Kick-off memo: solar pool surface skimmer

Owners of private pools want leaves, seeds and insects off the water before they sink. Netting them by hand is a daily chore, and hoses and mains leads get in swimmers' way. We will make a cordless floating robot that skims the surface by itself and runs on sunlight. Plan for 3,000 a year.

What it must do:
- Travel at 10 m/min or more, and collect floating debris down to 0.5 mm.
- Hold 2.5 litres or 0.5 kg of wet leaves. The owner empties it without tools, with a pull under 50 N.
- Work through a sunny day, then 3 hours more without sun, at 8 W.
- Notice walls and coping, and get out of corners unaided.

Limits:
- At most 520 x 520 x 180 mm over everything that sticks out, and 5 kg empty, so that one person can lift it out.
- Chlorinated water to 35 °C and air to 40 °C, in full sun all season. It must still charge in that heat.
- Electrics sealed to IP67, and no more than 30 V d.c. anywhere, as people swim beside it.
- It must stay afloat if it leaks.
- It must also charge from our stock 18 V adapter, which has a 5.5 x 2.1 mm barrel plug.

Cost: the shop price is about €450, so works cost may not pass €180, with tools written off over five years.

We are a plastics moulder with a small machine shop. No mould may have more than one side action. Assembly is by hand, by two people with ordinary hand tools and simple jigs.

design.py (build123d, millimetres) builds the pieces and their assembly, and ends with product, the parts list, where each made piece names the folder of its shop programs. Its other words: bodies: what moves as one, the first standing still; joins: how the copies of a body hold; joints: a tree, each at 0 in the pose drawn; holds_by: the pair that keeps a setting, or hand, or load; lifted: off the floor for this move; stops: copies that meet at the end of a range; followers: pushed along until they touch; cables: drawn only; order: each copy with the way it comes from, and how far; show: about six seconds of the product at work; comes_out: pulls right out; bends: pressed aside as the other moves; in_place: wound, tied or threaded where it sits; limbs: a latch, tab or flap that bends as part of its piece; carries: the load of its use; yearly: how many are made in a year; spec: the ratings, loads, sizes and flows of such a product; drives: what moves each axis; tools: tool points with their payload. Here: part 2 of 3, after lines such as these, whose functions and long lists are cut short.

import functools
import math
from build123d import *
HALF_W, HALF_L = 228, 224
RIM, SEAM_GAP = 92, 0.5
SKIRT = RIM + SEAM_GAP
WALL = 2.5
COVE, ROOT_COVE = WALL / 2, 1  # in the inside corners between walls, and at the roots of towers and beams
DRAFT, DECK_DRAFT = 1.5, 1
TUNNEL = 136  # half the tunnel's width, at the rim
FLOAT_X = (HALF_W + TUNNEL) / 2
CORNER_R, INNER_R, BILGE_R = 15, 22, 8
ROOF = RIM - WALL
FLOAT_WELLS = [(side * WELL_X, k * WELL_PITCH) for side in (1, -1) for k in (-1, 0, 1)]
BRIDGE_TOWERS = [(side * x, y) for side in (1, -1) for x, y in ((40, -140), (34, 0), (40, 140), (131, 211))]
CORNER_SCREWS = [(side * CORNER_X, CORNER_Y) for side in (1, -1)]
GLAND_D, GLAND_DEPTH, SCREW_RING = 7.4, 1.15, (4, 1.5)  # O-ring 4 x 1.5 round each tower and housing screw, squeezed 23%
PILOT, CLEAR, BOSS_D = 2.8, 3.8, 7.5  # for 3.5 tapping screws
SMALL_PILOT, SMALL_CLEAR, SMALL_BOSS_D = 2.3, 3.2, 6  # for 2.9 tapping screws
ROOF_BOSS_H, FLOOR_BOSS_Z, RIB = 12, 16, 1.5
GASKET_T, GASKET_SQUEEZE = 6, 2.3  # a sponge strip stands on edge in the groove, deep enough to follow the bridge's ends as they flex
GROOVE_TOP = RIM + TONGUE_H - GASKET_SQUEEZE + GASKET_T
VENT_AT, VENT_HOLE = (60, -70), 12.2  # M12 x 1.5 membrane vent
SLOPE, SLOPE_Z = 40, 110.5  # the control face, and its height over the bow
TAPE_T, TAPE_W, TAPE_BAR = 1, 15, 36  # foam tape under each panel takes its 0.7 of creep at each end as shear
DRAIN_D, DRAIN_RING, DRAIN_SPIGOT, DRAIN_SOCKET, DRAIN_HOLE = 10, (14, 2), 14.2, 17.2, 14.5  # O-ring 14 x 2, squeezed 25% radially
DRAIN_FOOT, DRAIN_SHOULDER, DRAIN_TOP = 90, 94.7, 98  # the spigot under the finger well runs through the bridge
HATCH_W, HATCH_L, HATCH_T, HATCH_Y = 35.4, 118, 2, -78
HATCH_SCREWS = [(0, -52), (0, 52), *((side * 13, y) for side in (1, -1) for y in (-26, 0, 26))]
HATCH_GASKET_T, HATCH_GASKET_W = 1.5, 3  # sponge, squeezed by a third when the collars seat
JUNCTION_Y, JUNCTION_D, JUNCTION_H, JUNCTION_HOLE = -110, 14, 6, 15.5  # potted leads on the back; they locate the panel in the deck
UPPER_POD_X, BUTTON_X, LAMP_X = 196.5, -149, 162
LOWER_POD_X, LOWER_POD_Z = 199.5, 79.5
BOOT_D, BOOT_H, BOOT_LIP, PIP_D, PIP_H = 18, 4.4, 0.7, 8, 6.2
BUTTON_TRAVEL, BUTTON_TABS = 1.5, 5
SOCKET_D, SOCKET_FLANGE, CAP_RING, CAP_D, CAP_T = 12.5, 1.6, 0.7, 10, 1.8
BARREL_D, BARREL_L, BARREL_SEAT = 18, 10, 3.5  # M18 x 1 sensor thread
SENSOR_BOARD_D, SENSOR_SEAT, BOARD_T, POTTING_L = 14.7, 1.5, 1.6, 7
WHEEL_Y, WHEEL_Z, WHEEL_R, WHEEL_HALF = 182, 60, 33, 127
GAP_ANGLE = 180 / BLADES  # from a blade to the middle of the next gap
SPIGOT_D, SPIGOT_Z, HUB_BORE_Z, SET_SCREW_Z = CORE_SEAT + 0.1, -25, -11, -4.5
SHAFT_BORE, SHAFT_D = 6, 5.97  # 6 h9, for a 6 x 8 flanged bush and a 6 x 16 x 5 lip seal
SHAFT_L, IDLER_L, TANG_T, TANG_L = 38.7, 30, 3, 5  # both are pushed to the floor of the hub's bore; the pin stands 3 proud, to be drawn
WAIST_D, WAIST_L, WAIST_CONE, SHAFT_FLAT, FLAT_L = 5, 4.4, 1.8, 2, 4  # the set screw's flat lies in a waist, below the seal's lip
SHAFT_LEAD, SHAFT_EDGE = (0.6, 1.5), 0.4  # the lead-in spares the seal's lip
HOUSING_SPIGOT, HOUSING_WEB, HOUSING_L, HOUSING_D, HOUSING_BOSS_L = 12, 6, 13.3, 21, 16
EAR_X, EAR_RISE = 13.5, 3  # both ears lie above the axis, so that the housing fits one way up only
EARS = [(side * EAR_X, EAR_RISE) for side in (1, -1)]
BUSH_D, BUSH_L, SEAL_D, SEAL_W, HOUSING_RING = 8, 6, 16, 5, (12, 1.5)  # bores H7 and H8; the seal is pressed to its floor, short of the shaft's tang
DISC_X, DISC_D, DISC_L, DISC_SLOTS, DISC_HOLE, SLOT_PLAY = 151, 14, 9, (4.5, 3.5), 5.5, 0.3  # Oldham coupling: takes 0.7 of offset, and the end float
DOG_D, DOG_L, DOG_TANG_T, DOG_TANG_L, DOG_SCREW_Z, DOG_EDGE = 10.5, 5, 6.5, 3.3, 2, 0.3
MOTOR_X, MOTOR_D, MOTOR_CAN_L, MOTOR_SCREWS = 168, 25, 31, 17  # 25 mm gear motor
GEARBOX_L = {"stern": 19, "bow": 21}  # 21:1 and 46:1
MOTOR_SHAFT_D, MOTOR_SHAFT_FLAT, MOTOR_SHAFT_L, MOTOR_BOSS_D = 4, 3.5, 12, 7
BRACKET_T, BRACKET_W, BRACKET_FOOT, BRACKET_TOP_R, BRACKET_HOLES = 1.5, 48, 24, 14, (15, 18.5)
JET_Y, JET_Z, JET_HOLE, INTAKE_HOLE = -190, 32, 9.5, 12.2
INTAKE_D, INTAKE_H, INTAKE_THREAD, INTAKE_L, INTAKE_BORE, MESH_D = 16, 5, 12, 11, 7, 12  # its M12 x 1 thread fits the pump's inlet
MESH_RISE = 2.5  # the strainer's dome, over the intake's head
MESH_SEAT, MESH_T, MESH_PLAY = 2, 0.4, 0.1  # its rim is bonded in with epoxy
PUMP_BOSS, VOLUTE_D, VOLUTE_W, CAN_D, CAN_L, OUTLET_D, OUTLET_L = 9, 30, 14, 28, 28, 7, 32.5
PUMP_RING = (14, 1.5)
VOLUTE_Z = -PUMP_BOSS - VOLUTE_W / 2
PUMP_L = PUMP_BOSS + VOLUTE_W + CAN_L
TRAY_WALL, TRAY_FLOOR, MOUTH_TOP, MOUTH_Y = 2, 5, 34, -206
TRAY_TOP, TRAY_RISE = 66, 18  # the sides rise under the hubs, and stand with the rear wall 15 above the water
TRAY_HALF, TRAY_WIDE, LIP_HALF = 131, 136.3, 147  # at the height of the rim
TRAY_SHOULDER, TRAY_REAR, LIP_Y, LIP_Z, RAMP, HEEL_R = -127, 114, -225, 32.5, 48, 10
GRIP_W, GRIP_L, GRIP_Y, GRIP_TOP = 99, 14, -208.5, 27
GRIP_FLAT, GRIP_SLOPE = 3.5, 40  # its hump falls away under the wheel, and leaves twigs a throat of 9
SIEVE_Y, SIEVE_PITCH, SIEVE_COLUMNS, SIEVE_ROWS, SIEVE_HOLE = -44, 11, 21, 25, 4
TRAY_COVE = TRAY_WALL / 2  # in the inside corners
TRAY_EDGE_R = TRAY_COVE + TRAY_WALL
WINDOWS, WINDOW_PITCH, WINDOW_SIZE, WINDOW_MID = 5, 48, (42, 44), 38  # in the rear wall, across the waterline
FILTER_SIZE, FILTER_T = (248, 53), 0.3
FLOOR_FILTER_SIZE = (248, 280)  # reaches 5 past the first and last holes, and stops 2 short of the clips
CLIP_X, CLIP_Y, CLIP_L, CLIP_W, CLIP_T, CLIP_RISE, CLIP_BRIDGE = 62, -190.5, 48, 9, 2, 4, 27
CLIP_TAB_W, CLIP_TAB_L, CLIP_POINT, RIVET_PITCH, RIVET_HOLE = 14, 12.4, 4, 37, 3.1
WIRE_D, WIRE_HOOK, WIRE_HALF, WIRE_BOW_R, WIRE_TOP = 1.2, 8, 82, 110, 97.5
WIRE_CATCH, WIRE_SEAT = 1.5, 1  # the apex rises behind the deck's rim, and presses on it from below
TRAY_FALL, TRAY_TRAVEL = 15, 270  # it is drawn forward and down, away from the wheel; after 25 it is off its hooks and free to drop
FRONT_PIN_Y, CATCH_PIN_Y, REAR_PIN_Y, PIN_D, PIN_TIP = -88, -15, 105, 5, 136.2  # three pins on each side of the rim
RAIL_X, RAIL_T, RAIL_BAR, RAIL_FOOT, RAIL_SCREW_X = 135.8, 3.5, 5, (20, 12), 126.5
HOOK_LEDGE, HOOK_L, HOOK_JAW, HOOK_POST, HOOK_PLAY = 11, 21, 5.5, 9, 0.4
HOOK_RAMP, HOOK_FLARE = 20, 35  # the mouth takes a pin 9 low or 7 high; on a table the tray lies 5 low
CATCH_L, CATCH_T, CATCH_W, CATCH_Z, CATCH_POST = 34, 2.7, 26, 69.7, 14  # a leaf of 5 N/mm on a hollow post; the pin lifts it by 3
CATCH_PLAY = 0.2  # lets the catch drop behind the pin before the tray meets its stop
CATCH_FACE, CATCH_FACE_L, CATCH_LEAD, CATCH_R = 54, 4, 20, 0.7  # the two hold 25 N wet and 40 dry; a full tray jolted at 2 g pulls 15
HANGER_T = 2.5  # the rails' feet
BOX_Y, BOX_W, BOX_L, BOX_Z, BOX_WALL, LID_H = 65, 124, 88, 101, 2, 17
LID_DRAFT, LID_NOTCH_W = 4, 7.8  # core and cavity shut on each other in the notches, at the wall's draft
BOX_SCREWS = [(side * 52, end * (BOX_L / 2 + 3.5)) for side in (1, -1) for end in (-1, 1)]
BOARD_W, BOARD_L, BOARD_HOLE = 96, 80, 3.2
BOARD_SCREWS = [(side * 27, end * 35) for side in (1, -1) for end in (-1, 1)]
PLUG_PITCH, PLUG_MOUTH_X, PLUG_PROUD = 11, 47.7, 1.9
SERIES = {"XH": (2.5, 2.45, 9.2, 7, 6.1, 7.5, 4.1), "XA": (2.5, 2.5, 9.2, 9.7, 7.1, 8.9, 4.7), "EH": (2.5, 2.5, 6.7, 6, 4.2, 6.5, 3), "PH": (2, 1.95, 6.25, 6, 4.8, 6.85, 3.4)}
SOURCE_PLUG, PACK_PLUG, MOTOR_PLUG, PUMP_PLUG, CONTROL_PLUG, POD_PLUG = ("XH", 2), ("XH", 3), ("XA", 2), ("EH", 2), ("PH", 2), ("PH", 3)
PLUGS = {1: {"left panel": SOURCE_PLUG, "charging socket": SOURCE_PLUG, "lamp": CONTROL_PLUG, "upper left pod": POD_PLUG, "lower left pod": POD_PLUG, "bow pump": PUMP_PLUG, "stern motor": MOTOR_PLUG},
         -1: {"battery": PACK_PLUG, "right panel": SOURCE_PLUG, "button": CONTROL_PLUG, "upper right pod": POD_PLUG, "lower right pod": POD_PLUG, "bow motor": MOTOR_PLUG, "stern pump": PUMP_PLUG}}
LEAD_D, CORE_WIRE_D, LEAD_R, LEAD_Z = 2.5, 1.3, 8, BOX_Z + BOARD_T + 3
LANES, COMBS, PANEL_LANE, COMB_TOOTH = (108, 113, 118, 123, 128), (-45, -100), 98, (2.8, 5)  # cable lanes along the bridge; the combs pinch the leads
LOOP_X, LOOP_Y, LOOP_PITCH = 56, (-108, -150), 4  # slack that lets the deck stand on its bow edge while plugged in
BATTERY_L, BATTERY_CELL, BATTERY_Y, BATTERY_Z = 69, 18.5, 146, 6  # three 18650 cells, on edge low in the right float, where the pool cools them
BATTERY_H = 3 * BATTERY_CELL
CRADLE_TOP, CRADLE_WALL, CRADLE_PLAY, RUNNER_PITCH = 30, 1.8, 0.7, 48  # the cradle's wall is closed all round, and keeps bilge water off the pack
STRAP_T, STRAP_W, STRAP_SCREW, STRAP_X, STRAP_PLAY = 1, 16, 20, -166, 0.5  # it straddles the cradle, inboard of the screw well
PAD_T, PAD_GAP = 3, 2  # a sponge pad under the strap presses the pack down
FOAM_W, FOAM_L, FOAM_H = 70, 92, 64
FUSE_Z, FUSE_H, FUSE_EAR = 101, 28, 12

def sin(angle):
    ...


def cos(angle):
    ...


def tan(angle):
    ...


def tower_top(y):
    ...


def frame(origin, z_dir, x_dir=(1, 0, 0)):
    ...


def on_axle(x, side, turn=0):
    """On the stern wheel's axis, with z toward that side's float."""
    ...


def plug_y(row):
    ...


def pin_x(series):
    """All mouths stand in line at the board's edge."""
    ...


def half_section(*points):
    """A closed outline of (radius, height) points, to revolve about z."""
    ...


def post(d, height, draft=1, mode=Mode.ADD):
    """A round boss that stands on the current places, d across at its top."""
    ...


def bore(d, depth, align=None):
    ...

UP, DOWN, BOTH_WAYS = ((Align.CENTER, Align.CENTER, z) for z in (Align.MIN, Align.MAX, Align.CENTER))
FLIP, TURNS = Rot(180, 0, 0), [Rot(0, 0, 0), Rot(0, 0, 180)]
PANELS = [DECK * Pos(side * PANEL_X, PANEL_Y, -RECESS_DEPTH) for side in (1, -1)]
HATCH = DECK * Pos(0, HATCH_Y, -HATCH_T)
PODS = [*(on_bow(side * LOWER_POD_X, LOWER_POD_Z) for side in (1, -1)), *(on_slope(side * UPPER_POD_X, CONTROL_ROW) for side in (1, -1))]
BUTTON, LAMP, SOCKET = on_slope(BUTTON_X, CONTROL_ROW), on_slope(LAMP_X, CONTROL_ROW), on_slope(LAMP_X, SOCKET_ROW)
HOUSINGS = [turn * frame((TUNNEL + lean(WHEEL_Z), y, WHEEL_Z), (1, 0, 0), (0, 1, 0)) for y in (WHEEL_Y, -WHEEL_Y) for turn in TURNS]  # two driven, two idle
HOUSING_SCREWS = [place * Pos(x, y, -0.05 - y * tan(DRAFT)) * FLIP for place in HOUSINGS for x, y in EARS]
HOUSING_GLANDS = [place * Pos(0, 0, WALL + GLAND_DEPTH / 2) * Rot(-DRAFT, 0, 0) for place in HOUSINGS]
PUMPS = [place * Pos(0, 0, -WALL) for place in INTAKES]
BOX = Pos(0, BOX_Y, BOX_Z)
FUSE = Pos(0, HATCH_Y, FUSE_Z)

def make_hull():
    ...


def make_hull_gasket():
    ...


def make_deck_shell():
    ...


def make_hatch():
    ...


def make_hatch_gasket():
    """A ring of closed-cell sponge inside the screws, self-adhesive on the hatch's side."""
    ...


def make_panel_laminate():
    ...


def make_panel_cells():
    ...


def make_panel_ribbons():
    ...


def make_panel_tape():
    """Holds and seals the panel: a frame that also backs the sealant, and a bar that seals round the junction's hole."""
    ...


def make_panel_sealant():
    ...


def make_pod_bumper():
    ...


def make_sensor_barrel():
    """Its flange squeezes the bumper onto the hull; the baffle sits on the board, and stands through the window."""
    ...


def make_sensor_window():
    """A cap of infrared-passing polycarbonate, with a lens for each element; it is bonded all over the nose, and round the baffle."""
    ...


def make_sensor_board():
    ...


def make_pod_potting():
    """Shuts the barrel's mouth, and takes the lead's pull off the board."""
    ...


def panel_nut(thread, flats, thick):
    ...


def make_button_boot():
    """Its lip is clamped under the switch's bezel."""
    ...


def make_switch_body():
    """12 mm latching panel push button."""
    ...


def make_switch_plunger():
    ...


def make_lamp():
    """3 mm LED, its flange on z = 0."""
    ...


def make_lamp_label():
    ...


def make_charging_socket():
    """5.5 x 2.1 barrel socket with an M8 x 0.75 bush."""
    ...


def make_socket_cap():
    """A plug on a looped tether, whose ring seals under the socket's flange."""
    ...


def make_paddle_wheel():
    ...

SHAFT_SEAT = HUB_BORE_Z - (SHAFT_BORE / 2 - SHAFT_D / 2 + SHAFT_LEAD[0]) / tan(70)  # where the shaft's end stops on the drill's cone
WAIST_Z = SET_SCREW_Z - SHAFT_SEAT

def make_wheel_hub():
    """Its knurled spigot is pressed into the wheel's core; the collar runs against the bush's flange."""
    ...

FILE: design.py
def make_drive_shaft():
    """A waist with a flat for the hub's set screw, and a tang for the coupling. The seal's lip meets only cones."""
    r, low, high = SHAFT_D / 2, WAIST_Z - WAIST_L / 2, WAIST_Z + WAIST_L / 2
    with BuildPart() as shaft:
        revolve(half_section((0, 0), (r - SHAFT_LEAD[0], 0), (r, SHAFT_LEAD[1]), (r, low - WAIST_CONE), (WAIST_D / 2, low), (WAIST_D / 2, high), (r, high + WAIST_CONE),
                             (r, SHAFT_L - SHAFT_EDGE), (r - SHAFT_EDGE, SHAFT_L), (0, SHAFT_L)), Axis.Z)
        with Locations((SHAFT_FLAT, 0, WAIST_Z)):
            Box(SHAFT_D, SHAFT_D, FLAT_L, align=(Align.MIN, Align.CENTER, Align.CENTER), mode=Mode.SUBTRACT)
        with Locations((0, 0, SHAFT_L)), GridLocations(TANG_T + SHAFT_D, 0, 2, 1):
            Box(SHAFT_D, SHAFT_D, TANG_L, align=DOWN, mode=Mode.SUBTRACT)
    return shaft.part


def make_idler_pin():
    with BuildPart() as pin:
        Cylinder(SHAFT_D / 2, IDLER_L, align=UP)
        chamfer(pin.edges().filter_by(GeomType.CIRCLE), 0.6)
    return pin.part


def make_bearing_housing():
    """Carries bush and seal. Its flange seats on the drafted tunnel wall, whose wet face lies at z = 0, with an O-ring round each hole."""
    face = lambda sunk: Plane((0, 0, WALL + sunk), z_dir=(0, sin(DRAFT), cos(DRAFT)))
    with BuildPart() as glands:
        Cylinder(HOUSING_SPIGOT / 2 + 2, HOUSING_WEB, align=UP)
        with Locations(*EARS):
            Cylinder(GLAND_D / 2, HOUSING_WEB, align=UP)
        split(bisect_by=face(GLAND_DEPTH), keep=Keep.BOTTOM)
    with BuildPart() as housing:
        with BuildSketch(Plane((0, 0, HOUSING_WEB), x_dir=(-1, 0, 0), z_dir=(0, 0, -1))):
            with Locations((0, EAR_RISE)):
                SlotCenterToCenter(2 * EAR_X, GLAND_D + 3.4)
            Circle(HOUSING_D / 2 + 0.5)
        extrude(amount=HOUSING_WEB, taper=1)
        split(bisect_by=face(0))
        add(glands.part, mode=Mode.SUBTRACT)
        revolve(half_section((0, 0), (HOUSING_SPIGOT / 2 - 0.5, 0), (HOUSING_SPIGOT / 2 - 0.05, 0.5), (HOUSING_SPIGOT / 2, HOUSING_WEB), (0, HOUSING_WEB)), Axis.Z)
        with Locations((0, 0, HOUSING_WEB)):
            post(HOUSING_D, HOUSING_L - HOUSING_WEB)
            with Locations(*EARS):
                post(BOSS_D, HOUSING_BOSS_L - HOUSING_WEB)
        revolve(half_section((0, 0), (BUSH_D / 2 + 0.3, 0), (BUSH_D / 2, 0.5), (BUSH_D / 2, HOUSING_WEB), (SEAL_D / 2, HOUSING_WEB), (SEAL_D / 2, HOUSING_L - 1),
                             (SEAL_D / 2 + 0.35, HOUSING_L), (0, HOUSING_L)), Axis.Z, mode=Mode.SUBTRACT)
        with Locations(*EARS):
            post(PILOT - 0.15, HOUSING_BOSS_L - 1.8, draft=0.6, mode=Mode.SUBTRACT)
    return housing.part


def make_flanged_bush():
    r = SHAFT_BORE / 2 + 0.02
    with BuildPart() as bush:
        revolve(half_section((r, 1 - BUSH_L), (BUSH_D / 2 - 0.3, 1 - BUSH_L), (BUSH_D / 2, 1.5 - BUSH_L), (BUSH_D / 2, 0), (6, 0), (6, 1), (r + 0.3, 1), (r, 0.7)), Axis.Z)
    return bush.part


def make_shaft_seal():
    """Its air side lies on z = 0, the sprung lip faces the water at +z; a second lip keeps the grease in behind it."""
    r, out = SHAFT_D / 2, SEAL_D / 2
    with BuildPart() as seal:
        revolve(half_section((out - 0.35, 0), (out, 0.7), (out, SEAL_W - 0.7), (out - 0.35, SEAL_W), (6.8, SEAL_W), (6.6, 1.5), (5.1, 1.5), (5.1, 2.7), (5.7, 3.3), (5.1, 4.7),
                             (4.4, 4.7), (r, 3.6), (4.4, 1.7), (4.4, 1.2), (r, 0.4), (r + 0.3, 0)), Axis.Z)
    return seal.part


def make_end_cover():
    out = SEAL_D / 2
    with BuildPart() as cover:
        revolve(half_section((0, 0), (out, 0), (out, 3.4), (out - 0.35, 4), (6.8, 4), (6.8, 1.2), (0, 1.2)), Axis.Z)
    return cover.part


def make_coupling_disc():
    """One slot for the shaft's tang, and one across it for the motor's dog. The rim has draft both ways from the first slot's floor."""
    r = DISC_D / 2
    with BuildPart() as disc:
        revolve(half_section((0, 0), (r - 0.1, 0), (r, DISC_SLOTS[0]), (r - 0.1, DISC_L), (0, DISC_L)), Axis.Z)
        for plane, tang, mouth, floor in ((Plane.XZ, TANG_T, 0, DISC_SLOTS[0]), (Plane.YZ, DOG_TANG_T, DISC_L, DISC_L - DISC_SLOTS[1])):
            half = (tang + SLOT_PLAY) / 2
            with BuildSketch(plane):
                Polygon((-half - 0.05, mouth), (half + 0.05, mouth), (half, floor), (-half, floor), align=None)
            extrude(amount=DISC_D, both=True, mode=Mode.SUBTRACT)
        with Locations((0, 0, DISC_SLOTS[0])):
            bore(DISC_HOLE, DISC_L, UP)
    return disc.part


def make_motor_dog():
    """Its shoulder lies on z = 0 and its tang points to -z; a set screw bears on the motor shaft's flat."""
    r, out, edge = MOTOR_SHAFT_D / 2, DOG_D / 2, DOG_EDGE
    with BuildPart() as dog:
        revolve(half_section((r, -DOG_TANG_L), (out, -DOG_TANG_L), (out, DOG_L - edge), (out - edge, DOG_L), (r + edge, DOG_L), (r, DOG_L - edge)), Axis.Z)
        with GridLocations(0, DOG_TANG_T + DOG_D, 1, 2):
            Box(DOG_D, DOG_D, DOG_TANG_L, align=DOWN, mode=Mode.SUBTRACT)
        with Locations(Location((0, 0, DOG_SCREW_Z), (0, 90, 0))):
            bore(3, DOG_D, UP)  # M3
    return dog.part


def make_gear_motor(gearbox):
    """Its face lies on z = 0, the shaft points to -z."""
    with BuildPart() as motor:
        Cylinder(MOTOR_D / 2, gearbox, align=UP)
        Cylinder(MOTOR_D / 2 - 0.3, gearbox + MOTOR_CAN_L, align=UP)
        Cylinder(MOTOR_BOSS_D / 2, 2.5, align=DOWN)
        with Locations((0, 0, gearbox + MOTOR_CAN_L)):
            Cylinder(3.2, 2, align=UP)
            with GridLocations(0, 18, 1, 2):
                Box(2, 0.5, 3, align=UP)
        bore(MOTOR_SHAFT_D + 0.06, 12, BOTH_WAYS)
        with GridLocations(MOTOR_SCREWS, 0, 2, 1):
            bore(3, 5, UP)
    return motor.part


def make_motor_shaft():
    with BuildPart() as shaft:
        with Locations((0, 0, -MOTOR_SHAFT_L)):
            Cylinder(MOTOR_SHAFT_D / 2 - 0.01, MOTOR_SHAFT_L + 5.9, align=UP)
            with Locations((MOTOR_SHAFT_FLAT - MOTOR_SHAFT_D / 2, 0)):
                Box(MOTOR_SHAFT_D, MOTOR_SHAFT_D, MOTOR_SHAFT_L - 3, align=(Align.MIN, Align.CENTER, Align.MIN), mode=Mode.SUBTRACT)
    return shaft.part


def bracket_upright():
    """The bracket as seen along the motor, its foot on y = 0."""
    axis = WHEEL_Z - FLOOR_BOSS_Z
    with BuildSketch() as upright:
        Polygon((-BRACKET_W / 2, 0), (BRACKET_W / 2, 0), (BRACKET_W / 2, BRACKET_W / 4), (BRACKET_TOP_R, axis), (-BRACKET_TOP_R, axis), (-BRACKET_W / 2, BRACKET_W / 4), align=None)
        with Locations((0, axis)):
            Circle(BRACKET_TOP_R)
            Circle(MOTOR_BOSS_D / 2 + 0.1, mode=Mode.SUBTRACT)
            with GridLocations(MOTOR_SCREWS, 0, 2, 1):
                Circle(1.7, mode=Mode.SUBTRACT)
    return upright.sketch


def make_motor_bracket():
    """The foot lies on z = 0, the upright's outer face on x = 0."""
    axis, t = WHEEL_Z - FLOOR_BOSS_Z, BRACKET_T
    with BuildPart() as bracket:
        with BuildSketch(Plane.XZ) as angle:
            Polygon((0, 0), (BRACKET_FOOT, 0), (BRACKET_FOOT, t), (t, t), (t, axis + BRACKET_TOP_R), (0, axis + BRACKET_TOP_R), align=None)
            fillet(angle.vertices().sort_by_distance((t, t, 0))[0], t)
            fillet(angle.vertices().sort_by_distance((0, 0, 0))[0], 2 * t)
        extrude(amount=BRACKET_W / 2, both=True)
        with BuildSketch(Plane.YZ):
            add(bracket_upright())
        extrude(amount=BRACKET_FOOT, mode=Mode.INTERSECT)
        with Locations((BRACKET_HOLES[0], 0)), GridLocations(0, 2 * BRACKET_HOLES[1], 1, 2):
            bore(CLEAR, t, UP)
    return bracket.part


# Steering jets: z points out through the side wall, the outlet along x


def make_pump_case():
    """12 V brushless centrifugal pump. Its inlet face lies on z = 0."""
    front, back, groove = -PUMP_BOSS, -PUMP_BOSS - VOLUTE_W, PUMP_RING[0] / 2
    with BuildPart() as case:
        revolve(half_section((0, -PUMP_L), (CAN_D / 2, -PUMP_L), (CAN_D / 2, back), (VOLUTE_D / 2, back), (VOLUTE_D / 2, front), (10, front), (10, 0), (0, 0)), Axis.Z)
        with Locations(Location((0, 0, VOLUTE_Z), (0, 90, 0))):
            Cylinder(OUTLET_D / 2, OUTLET_L, align=UP)
            bore(OUTLET_D - 2, OUTLET_L, UP)
        revolve(half_section((groove, 0), (groove + 2, 0), (groove + 2, -GLAND_DEPTH), (groove, -GLAND_DEPTH)), Axis.Z, mode=Mode.SUBTRACT)
        revolve(half_section((0, 0), (INTAKE_THREAD / 2, 0), (INTAKE_THREAD / 2, front), (4, front), (4, VOLUTE_Z + 4), (12.5, VOLUTE_Z + 4), (12.5, VOLUTE_Z - 4), (6.5, VOLUTE_Z - 4),
                             (6.5, back - 14), (1, back - 14), (1, VOLUTE_Z), (0, VOLUTE_Z)), Axis.Z, mode=Mode.SUBTRACT)
    return case.part


def make_pump_impeller():
    """Six vanes on a wet magnet rotor, which turns on the case's ceramic pin."""
    with BuildPart() as impeller:
        revolve(half_section((1.03, -PUMP_BOSS - VOLUTE_W - 13.9), (6, -PUMP_BOSS - VOLUTE_W - 13.9), (6, VOLUTE_Z - 3.5), (10.5, VOLUTE_Z - 3.5), (10.5, VOLUTE_Z - 2.5), (1.03, VOLUTE_Z - 2.5)), Axis.Z)
        with Locations((0, 0, VOLUTE_Z - 2.5)), PolarLocations(6.7, 6):
            Box(7.4, 1, 6, align=UP)
    return impeller.part


def make_intake():
    """A hollow screw that clamps the pump to the wall. A thread sealant locks it at 1.5 N m, which pulls with 0.6 kN where its shank bears 5."""
    r, pocket = INTAKE_BORE / 2, (MESH_D + MESH_PLAY) / 2
    with BuildPart() as intake:
        revolve(half_section((r, -INTAKE_L), (INTAKE_THREAD / 2 - 0.5, -INTAKE_L), (INTAKE_THREAD / 2, 0.5 - INTAKE_L), (INTAKE_THREAD / 2, 0), (INTAKE_D / 2, 0), (INTAKE_D / 2 - 0.15, INTAKE_H - 0.5),
                             (INTAKE_D / 2 - 0.6, INTAKE_H), (pocket + 0.2, INTAKE_H), (pocket, INTAKE_H - 0.5), (pocket, MESH_SEAT), (r + 0.5, MESH_SEAT), (r + 0.15, 1)), Axis.Z)
        with BuildSketch(Plane.XZ):
            for side in (1, -1):
                Polygon((side * 7.1, 0.8), (side * INTAKE_D, 0.8), (side * INTAKE_D, INTAKE_H), (side * 7, INTAKE_H), align=None)
        extrude(amount=INTAKE_D, both=True, mode=Mode.SUBTRACT)  # spanner flats
    return intake.part


def make_intake_mesh():
    """A dome of wire mesh on a plain rim, which stands on z = 0."""
    r, rim = MESH_D / 2, INTAKE_H - MESH_SEAT
    with BuildPart() as mesh:
        with BuildSketch(Plane.XZ):
            with BuildLine():
                Polyline((r - MESH_T, rim), (r - MESH_T, 0), (r, 0), (r, rim))
                TangentArc((0, rim + MESH_RISE), (r, rim), tangent=(1, 0))
                TangentArc((0, rim + MESH_RISE - MESH_T), (r - MESH_T, rim), tangent=(1, 0))
                Line((0, rim + MESH_RISE - MESH_T), (0, rim + MESH_RISE))
            make_face()
        revolve(axis=Axis.Z)
        with BuildSketch():
            with Locations(*[place for place in GridLocations(1.5, 1.5, 6, 6).local_locations if place.position.length < 4.5]):
                Rectangle(1.1, 1.1)
        extrude(amount=rim + MESH_RISE, mode=Mode.SUBTRACT)
    return mesh.part


def make_jet_sleeve():
    """Seals the pump's outlet in the end wall, squeezed 19%."""
    r, waist = OUTLET_D / 2 - 0.2, JET_HOLE / 2 + 0.1
    with BuildPart() as sleeve:
        revolve(half_section((r, 0.8), (waist + 0.3, 0.8), (waist + 0.7, 0), (waist, 0), (waist, -WALL), (6.5, -WALL), (6.5, -WALL - 1.5), (r + 0.6, -WALL - 1.5), (r, -WALL - 0.7)), Axis.Z)
    return sleeve.part


# Tray


RAMP_UP, RAMP_IN = Vector(0, -cos(RAMP), sin(RAMP)), Vector(0, sin(RAMP), cos(RAMP))
LIP = Vector(0, LIP_Y, LIP_Z)
HEEL_Y = LIP_Y + (LIP_Z - TRAY_FLOOR) / tan(RAMP)
TRAY_RIM = [(LIP_Y + (MOUTH_TOP - LIP_Z) * tan(RAMP), MOUTH_TOP), (MOUTH_Y, MOUTH_TOP), (MOUTH_Y + (TRAY_TOP - MOUTH_TOP) / tan(TRAY_RISE), TRAY_TOP)]
TRAY_OUT = (0, -round(cos(TRAY_FALL), 4), -round(sin(TRAY_FALL), 4))


def tray_body(inset, top):
    """All that the tray encloses, less inset. Its front flares round the floats' corners, and is rounded on the inside only."""
    heel, tip = (HEEL_Y + inset * tan(RAMP / 2), TRAY_FLOOR + inset), LIP + RAMP_IN * inset + RAMP_UP * 5 * bool(inset)
    centre, r = (TUNNEL + INNER_R, INNER_R - HALF_L), TUNNEL + INNER_R - TRAY_WIDE + inset
    flare = (LIP_HALF - inset, centre[1] - math.sqrt(r ** 2 - (centre[0] - LIP_HALF + inset) ** 2))
    with BuildPart() as body:
        with BuildSketch(Plane((0, 0, top), x_dir=(-1, 0, 0), z_dir=(0, 0, -1))):
            with BuildLine():
                Polyline((0, TRAY_REAR - inset), (TRAY_HALF - inset, TRAY_REAR - inset), (TRAY_HALF - inset, TRAY_SHOULDER - inset), (TRAY_WIDE - inset, TRAY_SHOULDER - inset), (TRAY_WIDE - inset, centre[1]))
                RadiusArc((TRAY_WIDE - inset, centre[1]), flare, -r)
                Polyline(flare, (flare[0], LIP_Y - 10), (0, LIP_Y - 10))
                mirror(about=Plane.YZ)
            make_face()
        extrude(amount=top, taper=DRAFT)
        with BuildSketch(Plane.YZ) as profile:
            Polygon(heel, (TRAY_REAR + 1, heel[1]), (TRAY_REAR + 1, top + 1), (tip.Y + (top + 1 - tip.Z) * tan(RAMP), top + 1), (tip.Y, tip.Z), align=None)
            fillet(profile.vertices().sort_by_distance((*heel, 0))[0], HEEL_R - inset)
        extrude(amount=LIP_HALF + 1, both=True, mode=Mode.INTERSECT)
        drawn = inset + top / 2 * tan(DRAFT)
        uprights = lambda x, y: [body.edges().sort_by_distance((side * (x - drawn), y - drawn, top / 2))[0] for side in (1, -1)]
        fillet(uprights(TRAY_HALF, TRAY_SHOULDER), TRAY_COVE + inset)
        floor = [e for e in body.edges().group_by(Axis.Z)[0] if e.center().Y > (heel[0] + HEEL_R if inset else TRAY_SHOULDER)]
        fillet([*floor, *uprights(TRAY_HALF, TRAY_REAR), *(uprights(TRAY_WIDE, TRAY_SHOULDER) if inset else [])], TRAY_EDGE_R - inset)
    return body.part


def grip(grow):
    """The finger recess under the ramp."""
    brow = Vector(GRIP_Y - GRIP_L / 2 + GRIP_TOP * tan(1) + GRIP_FLAT + grow * tan(GRIP_SLOPE / 2), GRIP_TOP + grow)
    with BuildPart() as recess:
        with BuildSketch():
            with Locations((0, GRIP_Y)):
                Rectangle(GRIP_W + 2 * grow, GRIP_L + 2 * grow)
        extrude(amount=GRIP_TOP + grow, taper=1)
        split(bisect_by=Plane((0, brow.X, brow.Y), z_dir=(0, sin(GRIP_SLOPE), cos(GRIP_SLOPE))), keep=Keep.BOTTOM)
        fillet([e for e in recess.edges().filter_by(Axis.X) if e.center().Z > TRAY_FLOOR], 1 + grow)
    return recess.part


def sieve_holes():
    """Two grids, one in the gaps of the other."""
    return [place for fewer in (0, 1) for place in GridLocations(SIEVE_PITCH, SIEVE_PITCH, SIEVE_COLUMNS - fewer, SIEVE_ROWS - fewer).local_locations]


def tray_pin():
    with BuildPart() as pin:
        Cylinder(PIN_D / 2, PIN_TIP - TRAY_HALF + TRAY_WALL, align=UP)
        chamfer(pin.edges().sort_by(Axis.Z)[-1], 0.5)
    return pin.part


def tray_shell():
    with BuildPart() as hump:
        add(grip(TRAY_WALL))
        add(tray_body(TRAY_WALL / 2, TRAY_TOP), mode=Mode.INTERSECT)
    with BuildPart() as tray:
        add(tray_body(0, TRAY_TOP))
        add(tray_body(TRAY_WALL, TRAY_TOP + 0.5), mode=Mode.SUBTRACT)
        with BuildSketch(Plane.YZ):
            Polygon(*TRAY_RIM, (TRAY_RIM[0][0], TRAY_TOP), align=None)
        extrude(amount=LIP_HALF + 1, both=True, mode=Mode.SUBTRACT)
        with Locations(*[frame((side * (TRAY_HALF - TRAY_WALL), y, TRAY_TOP), (side, 0, 0), (0, 1, 0)) for side in (1, -1) for y in (FRONT_PIN_Y, CATCH_PIN_Y, REAR_PIN_Y)]):
            add(tray_pin())
        with BuildSketch(Plane.XZ.offset(-TRAY_REAR)):
            with Locations((0, WINDOW_MID)), GridLocations(WINDOW_PITCH, 0, WINDOWS, 1):
                RectangleRounded(*WINDOW_SIZE, 3)
        extrude(amount=3 * TRAY_WALL, mode=Mode.SUBTRACT)
        add(hump.part)
        fillet(tray.edges(Select.NEW), TRAY_COVE)
        add(grip(0), mode=Mode.SUBTRACT)
        with Locations(*[(side * CLIP_X, CLIP_Y, TRAY_FLOOR) for side in (1, -1)]), GridLocations(RIVET_PITCH, 0, 2, 1):
            bore(RIVET_HOLE, TRAY_WALL, UP)
    return tray.part


def make_tray():
    with BuildPart() as tray:
        add(tray_shell())
        with BuildSketch(Plane((0, SIEVE_Y, TRAY_FLOOR - 1))):
            with Locations(*sieve_holes()):
                Rectangle(SIEVE_HOLE, SIEVE_HOLE, rotation=45)
        extrude(amount=TRAY_WALL + 2, mode=Mode.SUBTRACT)
    return tray.part


def make_tray_filter():
    """Woven polyester of 0.3 mm openings, which strains the surface water; the stream presses it onto the rear wall. Its weave is left out"""
    with BuildPart() as cloth:
        with BuildSketch():
            RectangleRounded(*FILTER_SIZE, 3)
        extrude(amount=FILTER_T)
    return cloth.part


def make_floor_filter():
    """The same cloth over the floor's holes, for fines that are drawn down. Its weave is left out"""
    with BuildPart() as cloth:
        with BuildSketch():
            RectangleRounded(*FLOOR_FILTER_SIZE, 3)
        extrude(amount=FILTER_T)
    return cloth.part


def clip_plan():
    with BuildPart() as plan:
        with BuildSketch():
            RectangleRounded(CLIP_L, CLIP_W, 2)
        extrude(amount=CLIP_RISE + CLIP_T, taper=1)
    return plan.part


def clip_tongue():
    with BuildSketch() as tongue:
        Rectangle(CLIP_TAB_W, CLIP_TAB_L, align=(Align.CENTER, Align.MAX))
        fillet(tongue.vertices().group_by(Axis.Y)[0], 4)
        Polygon((-CLIP_TAB_W / 2, 0), (CLIP_TAB_W / 2, 0), (0, CLIP_W / 2 + CLIP_POINT), align=None)
        fillet(tongue.vertices().sort_by(Axis.Y)[-1], 2)
    return tongue.sketch


def clip_arch():
    with BuildSketch() as arch:
        Trapezoid(CLIP_BRIDGE - 1, CLIP_RISE, 75, align=(Align.CENTER, Align.MIN))
    return arch.sketch


def make_liner_clip():
    """A riveted bridge with a thumb tab."""
    with BuildPart() as clip:
        with BuildSketch(Plane.XZ):
            Rectangle(CLIP_L, CLIP_T, align=(Align.CENTER, Align.MIN))
            Trapezoid(CLIP_BRIDGE + 3, CLIP_RISE + CLIP_T, 75, align=(Align.CENTER, Align.MIN))
            add(clip_arch(), mode=Mode.SUBTRACT)
        extrude(amount=CLIP_W, both=True)
        add(clip_plan(), mode=Mode.INTERSECT)
        extrude(Pos(0, 0, CLIP_RISE) * clip_tongue(), CLIP_T)
        with GridLocations(RIVET_PITCH, 0, 2, 1):
            bore(RIVET_HOLE, CLIP_T, UP)
    return clip.part


def rounded(points, radii):
    """The straights and bends of a path through points, as (start, middle or None, end)."""
    points, runs = [Vector(p) for p in points], []
    here = points[0]
    for before, corner, after, r in zip(points, points[1:], points[2:], radii):
        a, b = (before - corner).normalized(), (after - corner).normalized()
        half = a.get_angle(b) / 2
        start, end = corner + a * r / tan(half), corner + b * r / tan(half)
        if (start - here).length > 1e-4:
            runs.append((here, None, start))
        runs.append((start, corner + (a + b).normalized() * r * (1 / sin(half) - 1), end))
        here = end
    return [*runs, (here, None, points[-1])]


def wire_path():
    """One hook straddles the deck's rim, two straddle the lip; the legs between them are sprung into a bow."""
    rim_r, lip_r = (WALL + WIRE_D) / 2 + 0.05, (TRAY_WALL + WIRE_D) / 2 - 0.1
    back, front, leg = (-HALF_L + WALL / 2 + k * rim_r for k in (1, -1, -3))
    under = LIP - RAMP_IN * (lip_r - TRAY_WALL / 2)
    knee = under + RAMP_UP * ((under.Y - leg) / cos(RAMP)) + (WIRE_HALF, 0, 0)
    low, top = under - RAMP_UP * WIRE_HOOK + (WIRE_HALF, 0, 0), under + RAMP_UP * lip_r + (WIRE_HALF + 2 * rim_r, 0, 0)
    half = [((rim_r, back + 1.1, SKIRT + WIRE_CATCH), 0.95 * rim_r), ((rim_r, back - 0.55, SKIRT - WIRE_SEAT), rim_r), ((rim_r, front, SKIRT - WIRE_SEAT), rim_r), ((rim_r, front, WIRE_TOP), rim_r), ((rim_r, leg, WIRE_TOP), rim_r),
            ((rim_r, leg, SKIRT - 4), 8), ((0.33 * WIRE_HALF, leg, knee.Z + 11), 0.8 * WIRE_BOW_R), (knee, rim_r), (low, rim_r), (low + (2 * rim_r, 0, 0), rim_r),
            (top, lip_r), (top + RAMP_IN * 2 * lip_r, lip_r), (top + RAMP_IN * 2 * lip_r - RAMP_UP * WIRE_HOOK, None)]
    whole = [((-Vector(p).X, Vector(p).Y, Vector(p).Z), r) for p, r in half[::-1]] + half
    return rounded([p for p, _ in whole], [r for _, r in whole[1:-1]])


def make_retaining_wire():
    with BuildPart() as wire:
        with BuildLine() as path:
            for start, middle, end in wire_path():
                Line(start, end) if middle is None else ThreePointArc(start, middle, end)
        with BuildSketch(Plane(path.wire() @ 0, z_dir=path.wire() % 0)):
            Circle(WIRE_D / 2)
        sweep(path=path.wire())
    return wire.part


def hanger_foot():
    """A foot along the roof, with an open slot for its screw."""
    (width, reach), screw = RAIL_FOOT, RAIL_X - RAIL_SCREW_X
    with BuildPart() as foot:
        with BuildSketch():
            with Locations((0, ROOF)):
                Rectangle(width, HANGER_T, align=(Align.CENTER, Align.MAX))
        extrude(amount=RAIL_T + reach, taper=0.6)
        with BuildSketch(Plane.XZ.offset(-RIM)):
            with Locations((0, screw)):
                Circle(CLEAR / 2)
                Polygon((-CLEAR / 2, 0), (CLEAR / 2, 0), (CLEAR / 2 + 0.3, reach), (-CLEAR / 2 - 0.3, reach), align=None)
        extrude(amount=3 * HANGER_T, mode=Mode.SUBTRACT)
    return foot.part


def hook(spare):
    """A jaw round a pin at the origin, which leaves toward -x; spare is the room behind the pin."""
    r, top = PIN_D / 2, 2 * (ROOF - TRAY_TOP)
    back, roof = r + spare, r + HOOK_PLAY
    with BuildSketch() as jaw:
        Polygon((-HOOK_L, -r - HOOK_JAW), (back + HOOK_POST, -r - HOOK_JAW), (back + HOOK_POST, top), (-HOOK_L, top), (-HOOK_L, roof + (HOOK_L - PIN_D) * tan(HOOK_FLARE)), (-PIN_D, roof),
                (back, roof), (back, -r), (-HOOK_LEDGE, -r), (-HOOK_L, -r - (HOOK_L - HOOK_LEDGE) * tan(HOOK_RAMP)), align=None)
    return jaw.sketch


CATCH_DOWN = Vector(-cos(CATCH_FACE), -sin(CATCH_FACE))

CATCH_TIP = Vector(CATCH_PIN_Y - CATCH_PLAY - PIN_D / 2 * sin(CATCH_FACE), TRAY_TOP + PIN_D / 2 * cos(CATCH_FACE)) + CATCH_DOWN * CATCH_FACE_L
CATCH_END, CATCH_ROOT = CATCH_TIP.X - (CATCH_Z - CATCH_TIP.Y) / tan(CATCH_LEAD), CATCH_TIP.X + CATCH_L


def make_tray_rail():
    """The right rail: x runs aft, y up, and z out from the tunnel wall. Two hooks carry the tray, and a sprung leaf keeps its middle pin home."""
    stern, post_h, root = REAR_PIN_Y + RAIL_FOOT[0] / 2 + 1, ROOF - RAIL_BAR - CATCH_Z, Vector(CATCH_ROOT, CATCH_Z + CATCH_T)
    with BuildPart() as rail:
        with BuildSketch() as plate:
            for y, spare in ((FRONT_PIN_Y, 0), (REAR_PIN_Y, 1)):
                with Locations(Pos(y, TRAY_TOP) * Rot(0, 0, TRAY_FALL)):
                    add(hook(spare))
            Polygon((FRONT_PIN_Y, ROOF), (FRONT_PIN_Y, ROOF - RAIL_BAR), (CATCH_ROOT, ROOF - RAIL_BAR), root, (CATCH_END, CATCH_Z + CATCH_T), (CATCH_END, CATCH_Z),
                    CATCH_TIP, CATCH_TIP - CATCH_DOWN * (CATCH_Z - CATCH_TIP.Y) / sin(CATCH_FACE), (stern, CATCH_Z), (stern, ROOF), align=None)
            with Locations((0, ROOF)):
                Rectangle(2 * HALF_L, RIM, align=(Align.CENTER, Align.MIN), mode=Mode.SUBTRACT)
            fillet(plate.vertices().filter_by_position(Axis.Y, 0, TRAY_TOP - 1), 0.7)
            fillet([plate.vertices().sort_by_distance(corner)[0] for corner in (root, (CATCH_PIN_Y, CATCH_Z, 0))], CATCH_R)
        extrude(amount=RAIL_T, taper=0.6)
        with BuildSketch() as leaf:
            Polygon((CATCH_END, CATCH_Z), (CATCH_ROOT + CATCH_POST, CATCH_Z), (CATCH_ROOT + CATCH_POST, CATCH_Z + post_h), (CATCH_ROOT, CATCH_Z + post_h),
                    root, (CATCH_END, CATCH_Z + CATCH_T), align=None)
            fillet(leaf.vertices().sort_by_distance(root)[0], CATCH_R)
        extrude(amount=CATCH_W, taper=0.6)
        with BuildSketch(Plane((CATCH_ROOT + CATCH_POST / 2, CATCH_Z + post_h / 2, CATCH_W), x_dir=(1, 0, 0), z_dir=(0, 0, -1))):
            RectangleRounded(CATCH_POST - 2 * WALL, post_h - 2 * WALL, 1)
        extrude(amount=CATCH_W - RAIL_T, taper=0.6, mode=Mode.SUBTRACT)
        with Locations((FRONT_PIN_Y, 0), (REAR_PIN_Y, 0)):
            add(hanger_foot())
        with BuildSketch(Plane.YZ):  # clears the cove under the bridge
            Polygon((ROOF - COVE, 0), (ROOF, 0), (ROOF, COVE), align=None)
        extrude(amount=HALF_L, both=True, mode=Mode.SUBTRACT)
    return rail.part


def make_left_tray_rail():
    with BuildPart() as rail:
        add(mirror(make_tray_rail(), about=Plane.YZ, mode=Mode.PRIVATE))
    return rail.part


# Electrics and buoyancy


def make_main_board():
    with BuildPart() as board:
        with BuildSketch():
            RectangleRounded(BOARD_W, BOARD_L, 2)
            with Locations(*BOARD_SCREWS):
                Circle(BOARD_HOLE / 2, mode=Mode.SUBTRACT)
        extrude(amount=BOARD_T)
    return board.part


def lid_body(inset):
    with BuildPart() as body:
        with BuildSketch():
            RectangleRounded(BOX_W - 2 * inset, BOX_L - 2 * inset, 6 - inset)
        extrude(amount=LID_H - inset, taper=LID_DRAFT)
        fillet(body.edges().group_by(Axis.Z)[-1], 3.5 - inset)
    return body.part


def lid_notches():
    """A notch in the lid's rim for each lead."""
    with BuildPart() as notches:
        with BuildSketch():
            with GridLocations(BOX_W - BOX_WALL, PLUG_PITCH, 2, len(PLUGS[1])):
                Rectangle(4 * BOX_WALL, LID_NOTCH_W)
        extrude(amount=LEAD_Z - BOX_Z + LEAD_D / 2 + 0.5, taper=5)
    return notches.part


def make_box_lid():
    with BuildPart() as lid:
        add(lid_body(0))
        with BuildSketch():
            with Locations(*BOX_SCREWS):
                RectangleRounded(10, 9.5, 2)
        extrude(amount=BOX_WALL)
        add(lid_body(BOX_WALL), mode=Mode.SUBTRACT)
        add(lid_notches(), mode=Mode.SUBTRACT)
        with Locations(*BOX_SCREWS):
            bore(SMALL_CLEAR, BOX_WALL, UP)
    return lid.part


def jst_header(series, pins):
    """Side entry: its pins stand on the y axis, its mouth faces +x."""
    pitch, margin, mouth, depth, height, plug_l, plug_t = SERIES[series]
    width, ahead = pitch * (pins - 1) + 2 * margin, (Align.MIN, Align.CENTER, Align.CENTER)
    with BuildPart() as header:
        with Locations((mouth - depth, 0, height / 2)):
            Box(depth, width, height, align=ahead)
        with Locations((mouth + PLUG_PROUD - plug_l, 0, height / 2)):
            Box(plug_l, width - 1.6, plug_t, align=ahead, mode=Mode.SUBTRACT)
            Box(plug_l, 1.5, height, align=(Align.MIN, Align.CENTER, Align.MIN), mode=Mode.SUBTRACT)  # keyway
        with GridLocations(0, pitch, 1, pins):
            Box(0.6, 0.6, height / 2 + 0.3, align=UP)
            with Locations((0, 0, height / 2)):
                Box(mouth + PLUG_PROUD - plug_l, 0.6, 0.6, align=ahead)
    return header.part


def jst_plug(series, pins):
    pitch, margin, mouth, _, height, plug_l, plug_t = SERIES[series]
    with BuildPart() as plug:
        with Locations((mouth + PLUG_PROUD, 0, height / 2)):
            Box(plug_l, pitch * (pins - 1) + 2 * margin - 1.55, plug_t + 0.05, align=(Align.MAX, Align.CENTER, Align.CENTER))
            Box(plug_l, 1.4, height / 2 + 0.2, align=(Align.MAX, Align.CENTER, Align.MIN))  # key
    return plug.part


def make_battery():
    with BuildPart() as pack:
        with BuildSketch(Plane.YZ):
            with Locations((0, BATTERY_H / 2)):
                SlotOverall(BATTERY_H, BATTERY_CELL, rotation=90)
        extrude(amount=BATTERY_L / 2, both=True)
        fillet(pack.faces().filter_by(Axis.X).edges(), 1)
    return pack.part


STRAP_RISE, STRAP_INSIDE, STRAP_END = BATTERY_Z + BATTERY_H + PAD_GAP - FLOOR_BOSS_Z, BATTERY_CELL / 2 + CRADLE_PLAY + CRADLE_WALL + STRAP_PLAY, STRAP_SCREW + 6


def make_battery_strap():
    """A hat of strip along y, its feet on z = 0."""
    t = STRAP_T
    with BuildPart() as strap:
        with BuildSketch(Plane.YZ) as hat:
            Rectangle(2 * STRAP_END, t, align=(Align.CENTER, Align.MIN))
            Rectangle(2 * (STRAP_INSIDE + t), STRAP_RISE + t, align=(Align.CENTER, Align.MIN))
            Rectangle(2 * STRAP_INSIDE, STRAP_RISE, align=(Align.CENTER, Align.MIN), mode=Mode.SUBTRACT)
            for y, z, r in ((STRAP_INSIDE, 0, 2 * t), (STRAP_INSIDE + t, t, t), (STRAP_INSIDE, STRAP_RISE, t), (STRAP_INSIDE + t, STRAP_RISE + t, 2 * t)):
                fillet([v for v in hat.vertices() if abs(abs(v.X) - y) + abs(v.Y - z) < 0.01], r)
        extrude(amount=STRAP_W / 2, both=True)
        with GridLocations(0, 2 * STRAP_SCREW, 1, 2):
            bore(CLEAR, t, UP)
    return strap.part


def make_battery_pad():
    with BuildPart() as pad:
        with BuildSketch():
            RectangleRounded(STRAP_W, BATTERY_CELL, 1)
        extrude(amount=PAD_T)
    return pad.part


def make_buoyancy_block():
    """Four of them keep the robot up with both floats flooded."""
    with BuildPart() as block:
        Box(FOAM_W, FOAM_L, FOAM_H, align=UP)
    return block.part


def make_fuse_holder():
    with BuildPart() as holder:
        with BuildSketch():
            SlotCenterToCenter(2 * FUSE_EAR, 9)
            with GridLocations(2 * FUSE_EAR, 0, 2, 1):
                Circle(SMALL_CLEAR / 2, mode=Mode.SUBTRACT)
        extrude(amount=2)
        Box(10, 20, FUSE_H, align=UP)
        with Locations((0, 0, FUSE_H)), GridLocations(0, 8.2, 1, 2):
            Box(0.75, 2.75, 7.5, align=DOWN, mode=Mode.SUBTRACT)
    return holder.part


def make_fuse():
    with BuildPart() as fuse:
        Box(3.8, 11, 8.8, align=UP)
        with GridLocations(0, 8.2, 1, 2):
            Box(0.8, 2.8, 7.3, align=DOWN)
    return fuse.part


def make_vent():
    """M12 x 1.5 membrane vent; the thread points to -z."""
    with BuildPart() as vent:
        with BuildSketch():
            RegularPolygon(8, 6, major_radius=False)
        extrude(amount=5.5)
        Cylinder(6, 9, align=DOWN)
        with Locations((0, 0, 3)):
            bore(7, 12)
    return vent.part


# Standard parts


def pan_screw(d, length, head_d, head_h, point):
    """Cross-recessed pan head, bearing on z = 0."""
    with BuildPart() as screw:
        revolve(half_section((0, -length), (d / 2 - 0.5 * point if point else d / 2 - 0.3, -length), (d / 2, -length + (point or 0.3)), (d / 2, 0), (head_d / 2, 0), (head_d / 2, head_h), (0, head_h)), Axis.Z)
        fillet(screw.edges().filter_by(GeomType.CIRCLE).sort_by(Axis.Z)[-1], 0.5 * head_h)
        with Locations((0, 0, head_h)), PolarLocations(0, 2, angular_range=180):
            Box(0.5 * head_d, 0.13 * head_d, 0.55 * head_h, align=DOWN, mode=Mode.SUBTRACT)
    return screw.part


def make_set_screw(length):
    with BuildPart() as screw:
        Cylinder(1.5, length, align=DOWN)
        chamfer(screw.edges().sort_by(Axis.Z)[0], 0.35)
        with BuildSketch():
            RegularPolygon(0.75, 6, major_radius=False)
        extrude(amount=-2, mode=Mode.SUBTRACT)
    return screw.part


def make_rivet():
    """Semi-tubular rivet 3 x 6, drawn with its end rolled over."""
    end = -CLIP_T - TRAY_WALL
    with BuildPart() as rivet:
        revolve(half_section((0, 0.9), (1.4, 0.75), (2.75, 0.25), (2.75, 0), (1.5, 0), (1.5, end), (2.25, end), (2.25, end - 0.4), (1.9, end - 0.7), (1.4, end - 0.7),
                             (1.05, end - 0.3), (1.05, end), (0, end + 0.4)), Axis.Z)
    return rivet.part


def o_ring(bore_d, cord):
    with BuildPart() as ring:
        Torus((bore_d + cord) / 2, cord / 2)
    return ring.part


# Wiring


def lead(points, d=LEAD_D, colour="black"):
    """A cable inside the hull, bent round each corner of its way."""
    ends, points = [], [Vector(p) for p in points]
    for start, middle, end in rounded(points, [LEAD_R if d == LEAD_D else LEAD_R / 2] * len(points)):
        if middle is None:
            ends += [["hull", [round(v, 2) for v in p], [round(v, 3) for v in (end - start).normalized()]] for p in (start, end)]
    return {"d": d, "finish": f"{colour} plastic", "through": ends}


def at_plug(name, pin=0):
    """Where a lead leaves its plug, and the side that it runs on."""
    side = 1 if name in PLUGS[1] else -1
    pitch = SERIES[PLUGS[side][name][0]][0]
    return Vector(side * (PLUG_MOUTH_X + PLUG_PROUD), BOX_Y + plug_y(list(PLUGS[side]).index(name)) + side * pin * pitch, LEAD_Z), side


def from_plug(name, way, pin=0):
    """From a plug through the lid's notch and along way, which is given for the left side."""
    start, side = at_plug(name, pin)
    row = at_plug(name)[0].Y
    return [start, *(Vector(side * p[0], row if p[1] is None else p[1], p[2] if len(p) == 3 else LEAD_Z) for p in way)]


def in_lane(lane, turn, *way):
    return [(LANES[lane], None), (LANES[lane], turn), *way]


def looped(lane, x, *way):
    """Down a lane, round a loop of slack on the bridge, and out to x."""
    step = lane * LOOP_PITCH
    return in_lane(lane, LOOP_Y[0] - step, (LOOP_X + step, LOOP_Y[0] - step), (LOOP_X + step, LOOP_Y[1] + step), (x, LOOP_Y[1] + step), *way)


def up_to(place, x, depth):
    """The rise from the cables' level to a terminal behind the control face."""
    end = (place * Pos(x, 0, -depth)).position
    return [Vector(end.X, end.Y + (end.Z - LEAD_Z) * tan(SLOPE), LEAD_Z), end]


def twin(name, way, ends):
    """A red and a black wire, side by side from the plug, each to its own tag."""
    wires = []
    for k, colour, end in zip((-0.5, 0.5), ("red", "black"), ends):
        start, *shared = from_plug(name, way, k)
        wires.append(lead([start, *(p + Vector(1.2, math.copysign(1.2, start.X), 1.4) * k for p in shared), *end], CORE_WIRE_D, colour))
    return wires


def wiring():
    stern_x, bow_x = (MOTOR_X + GEARBOX_L[name] + MOTOR_CAN_L + 1.7 for name in ("stern", "bow"))
    can_x = TUNNEL + 23
    to_tags = lambda turn, x: [[(turn * Pos(x, y, WHEEL_Z + z)).position for y in (WHEEL_Y - 22, WHEEL_Y - 1)] for z in (-9, 9)]
    to_can = lambda place: [(place * Pos(0, 0, -PUMP_L - run)).position for run in (18, 0)]
    to_pod = lambda place: [(place * Pos(0, 0, SENSOR_SEAT - BOARD_T - run)).position for run in (48, 0)]
    junction = (PANELS[0] * Pos(0, JUNCTION_Y, -JUNCTION_H)).position
    to_panel = [(PANEL_LANE, None), (PANEL_LANE, 0), *((x, y, junction.Z - 20) for x, y in ((PANEL_LANE, -14), (PANEL_LANE, -35), (200, -35), (200, -70), (junction.X, -70), (junction.X, junction.Y))), tuple(junction)]
    under = [(168, -128), (172, -150, LOWER_POD_Z)]
    high, inboard, top_cell = LEAD_Z + 6, BATTERY_L / 2 - FLOAT_X, BATTERY_Z + BATTERY_H - BATTERY_CELL / 2
    pack = lambda k: [(x, BATTERY_Y + 2 - 2 * k, z) for x, z in ((inboard, top_cell), (inboard + 4.5, top_cell), (inboard + 4.5, high), (-BOX_W / 2 - 14 - 2 * k, high))]
    over_pack = [(can_x - 3, None), (can_x - 3, -JET_Y)]
    holder = lambda z: [FUSE.position + (0, y, z) for y in (28, 10)]
    plus, minus, sense = (at_plug("battery", pin)[0] for pin in (-1, 0, 1))
    return [
        lead([*pack(2), (pack(2)[-1][0], -5, high), *holder(15)], CORE_WIRE_D, "red"),
        lead([plus, plus - (40, 0, 0), (-88, -5, LEAD_Z), *holder(9)], CORE_WIRE_D, "red"),
        *(lead([pin, (pack(k)[-1][0] + 8, pin.Y, LEAD_Z), (pack(k)[-1][0], pin.Y + 2, high), *pack(k)[::-1]], CORE_WIRE_D, colour) for pin, k, colour in ((minus, 0, "black"), (sense, 1, "yellow"))),
        *(lead(from_plug(name, to_panel)) for name in ("left panel", "right panel")),
        *twin("charging socket", looped(0, LANES[-1], (LAMP_X, -175)), [up_to(SOCKET, x, 17 - CAP_RING) for x in (-1.5, 1.5)]),
        *twin("lamp", looped(1, LAMP_X), [up_to(LAMP, x, WALL + 5) for x in (-1.25, 1.25)]),
        *twin("button", looped(0, -BUTTON_X), [up_to(BUTTON, k * BUTTON_TABS, 23 - BOOT_LIP) for k in (-0.5, 0.5)]),
        *(lead([*from_plug(name, looped(lane, UPPER_POD_X)), *up_to(place, 0, BOARD_T - SENSOR_SEAT)]) for name, lane, place in zip(("upper left pod", "upper right pod"), (2, 1), PODS[2:])),
        *(lead([*from_plug(name, in_lane(lane, -122, *under)), *to_pod(place)]) for name, lane, place in zip(("lower left pod", "lower right pod"), (3, 2), PODS[:2])),
        lead([*from_plug("bow pump", in_lane(4, -112, (can_x - 5, -112), (can_x, -130, JET_Z))), *to_can(PUMPS[0])]),
        lead([*from_plug("stern pump", over_pack), *to_can(PUMPS[1])]),
        *twin("stern motor", [(PANEL_LANE - 15, None), (stern_x - 6, None), (stern_x - 1, WHEEL_Y - 37, ROOF)], to_tags(TURNS[0], stern_x)),
        *twin("bow motor", in_lane(3, -110, (bow_x - 6, -103), (bow_x - 1, 37 - WHEEL_Y, ROOF)), to_tags(TURNS[1], bow_x)),
    ]


WHEELS = [turn * on_axle(0, 1, GAP_ANGLE) for turn in TURNS]  # stern, bow
HUBS = [turn * on_axle(WHEEL_HALF, side, GAP_ANGLE) for side in (1, -1) for turn in TURNS]  # two driven, two idle
SET_SCREWS = [place * Location((6 + reach, 0, SET_SCREW_Z), (0, 90, 0)) for place, reach in zip(HUBS, 2 * [SHAFT_FLAT] + 2 * [SHAFT_D / 2])]
MOTORS = [turn * on_axle(MOTOR_X, 1) for turn in TURNS]
MOTOR_SHAFTS = [place * Pos(0, 0, MOTOR_X) for place in WHEELS]
DOGS = [place * Pos(0, 0, DISC_X + DISC_L) for place in WHEELS]
DOG_SCREWS = [place * Location((MOTOR_SHAFT_FLAT - MOTOR_SHAFT_D / 2 + 4, 0, DOG_SCREW_Z), (0, 90, 0)) for place in DOGS]
CLIPS = [Pos(side * CLIP_X, CLIP_Y, TRAY_FLOOR + TRAY_WALL) for side in (1, -1)]
RIGHT_RAIL, LEFT_RAIL = (frame((side * RAIL_X, 0, 0), (-side, 0, 0), (0, -side, 0)) for side in (-1, 1))
FILTER = frame((0, TRAY_REAR - TRAY_WALL - (TRAY_TOP + 0.5 - WINDOW_MID) * tan(DRAFT), WINDOW_MID), (0, -cos(DRAFT), sin(DRAFT)))
VENT = Pos(*VENT_AT, ROOF) * FLIP
PLUG_NAMES = {SOURCE_PLUG: "Two-pin", PACK_PLUG: "Three-pin", MOTOR_PLUG: "Two-pin XA", PUMP_PLUG: "Two-pin EH", CONTROL_PLUG: "Two-pin PH", POD_PLUG: "Three-pin PH"}
SOCKETS = {kind: [BOX * Pos(side * pin_x(kind[0]), plug_y(row), BOARD_T) * TURNS[side < 0] for side in (1, -1) for row, plug in enumerate(PLUGS[side].values()) if plug == kind] for kind in PLUG_NAMES}

if __name__ == "__main__":
    screw, small_screw, hatch_screw, motor_screw = pan_screw(3.5, 13, 6.6, 2.9, 2.8), pan_screw(2.9, 9.5, 5.5, 2.4, 2.3), pan_screw(2.2, 9.5, 4.2, 1.8, 1.8), pan_screw(3, 5, 5.6, 2.4, 0)
    laminate, cells, ribbons, tape, sealant = make_panel_laminate(), make_panel_cells(), make_panel_ribbons(), make_panel_tape(), make_panel_sealant()
    bumper, barrel, window, sensor_board, potting, pod_nut = make_pod_bumper(), make_sensor_barrel(), make_sensor_window(), make_sensor_board(), make_pod_potting(), panel_nut(BARREL_D, 24, 4)
    wheel, hub, shaft, pin, set_screw = make_paddle_wheel(), make_wheel_hub(), make_drive_shaft(), make_idler_pin(), make_set_screw(6)
    housing, housing_ring, bush, seal, end_cover = make_bearing_housing(), o_ring(*HOUSING_RING), make_flanged_bush(), make_shaft_seal(), make_end_cover()
    motor_shaft, bracket, disc, dog, dog_screw = make_motor_shaft(), make_motor_bracket(), make_coupling_disc(), make_motor_dog(), make_set_screw(4)
    pump, impeller, intake, mesh, sleeve, pump_ring = make_pump_case(), make_pump_impeller(), make_intake(), make_intake_mesh(), make_jet_sleeve(), o_ring(*PUMP_RING)
    clip, rivet, foam, screw_ring = make_liner_clip(), make_rivet(), make_buoyancy_block(), o_ring(*SCREW_RING)
    headers, plugs = {kind: jst_header(*kind) for kind in SOCKETS}, {kind: jst_plug(*kind) for kind in SOCKETS}
    inside = Pos(0, 0, -WALL) * FLIP
    assembly = Compound(children=[
        Location() * make_hull(),  # Hull-1
        Location() * make_deck_shell(),  # Deck shell-1
        Pos(0, 0, GROOVE_TOP - GASKET_T) * make_hull_gasket(),  # Hull gasket-1
        *[Pos(x, y, tower_top(y) - GLAND_DEPTH - WALL) * FLIP * screw for x, y in FLOAT_WELLS + BRIDGE_TOWERS],  # Tower screw
        *[Pos(x, y, ROOF) * FLIP * screw for x, y in CORNER_SCREWS],  # Corner screw
        *[Pos(x, y, tower_top(y) - GLAND_DEPTH / 2) * screw_ring for x, y in FLOAT_WELLS + BRIDGE_TOWERS],  # Screw O-ring
        Pos(0, 0, (RIM + DRAIN_SHOULDER) / 2) * o_ring(*DRAIN_RING),  # Drain O-ring-1
        HATCH * make_hatch(),  # Hatch-1
        HATCH * Pos(0, 0, -HATCH_GASKET_T) * make_hatch_gasket(),  # Hatch gasket-1
        *[HATCH * Pos(x, y, HATCH_T) * hatch_screw for x, y in HATCH_SCREWS],  # Hatch screw
        *[place * laminate for place in PANELS],  # Panel laminate
        *[place * cells for place in PANELS],  # Panel cells
        *[place * ribbons for place in PANELS],  # Panel ribbons
        *[place * Pos(0, 0, -TAPE_T) * tape for place in PANELS],  # Panel tape
        *[place * sealant for place in PANELS],  # Panel sealant
        *[place * bumper for place in PODS],  # Pod bumper
        *[place * barrel for place in PODS],  # Sensor barrel
        *[place * window for place in PODS],  # Sensor window
        *[place * Pos(0, 0, SENSOR_SEAT - BOARD_T) * sensor_board for place in PODS],  # Sensor board
        *[place * Pos(0, 0, -BARREL_L) * potting for place in PODS],  # Pod potting
        *[place * inside * pod_nut for place in PODS],  # Pod nut
        BUTTON * make_button_boot(),  # Button boot-1
        BUTTON * Pos(0, 0, BOOT_LIP) * make_switch_body(),  # Switch body-1
        BUTTON * Pos(0, 0, BOOT_LIP) * make_switch_plunger(),  # Switch plunger-1
        BUTTON * inside * panel_nut(12, 14, 3),  # Switch nut-1
        LAMP * Pos(0, 0, -WALL - 1) * make_lamp(),  # Battery lamp-1
        LAMP * make_lamp_label(),  # Lamp label-1
        SOCKET * Pos(0, 0, CAP_RING) * make_charging_socket(),  # Charging socket-1
        SOCKET * make_socket_cap(),  # Socket cap-1
        SOCKET * inside * panel_nut(8, 10, 2),  # Socket nut-1
        *[place * wheel for place in WHEELS],  # Paddle wheel
        *[place * hub for place in HUBS],  # Wheel hub
        *[place * set_screw for place in SET_SCREWS],  # Set screw
        *[place * Pos(0, 0, SHAFT_SEAT) * shaft for place in HUBS[:2]],  # Drive shaft
        *[place * Pos(0, 0, HUB_BORE_Z) * pin for place in HUBS[2:]],  # Idler pin
        *[place * housing for place in HOUSINGS],  # Bearing housing
        *[place * housing_ring for place in HOUSING_GLANDS],  # Housing O-ring
        *[place * Pos(*ear) * screw_ring for place in HOUSING_GLANDS for ear in EARS],  # Ear O-ring
        *[place * screw for place in HOUSING_SCREWS],  # Housing screw
        *[place * FLIP * bush for place in HOUSINGS],  # Flanged bush
        *[place * Pos(0, 0, HOUSING_WEB + SEAL_W) * FLIP * seal for place in HOUSINGS[:2]],  # Shaft seal
        *[place * Pos(0, 0, HOUSING_L - 1) * FLIP * end_cover for place in HOUSINGS[2:]],  # End cover
        *[place * Pos(0, 0, DISC_X) * disc for place in WHEELS],  # Coupling disc
        *[place * dog for place in DOGS],  # Motor dog
        *[place * dog_screw for place in DOG_SCREWS],  # Dog screw
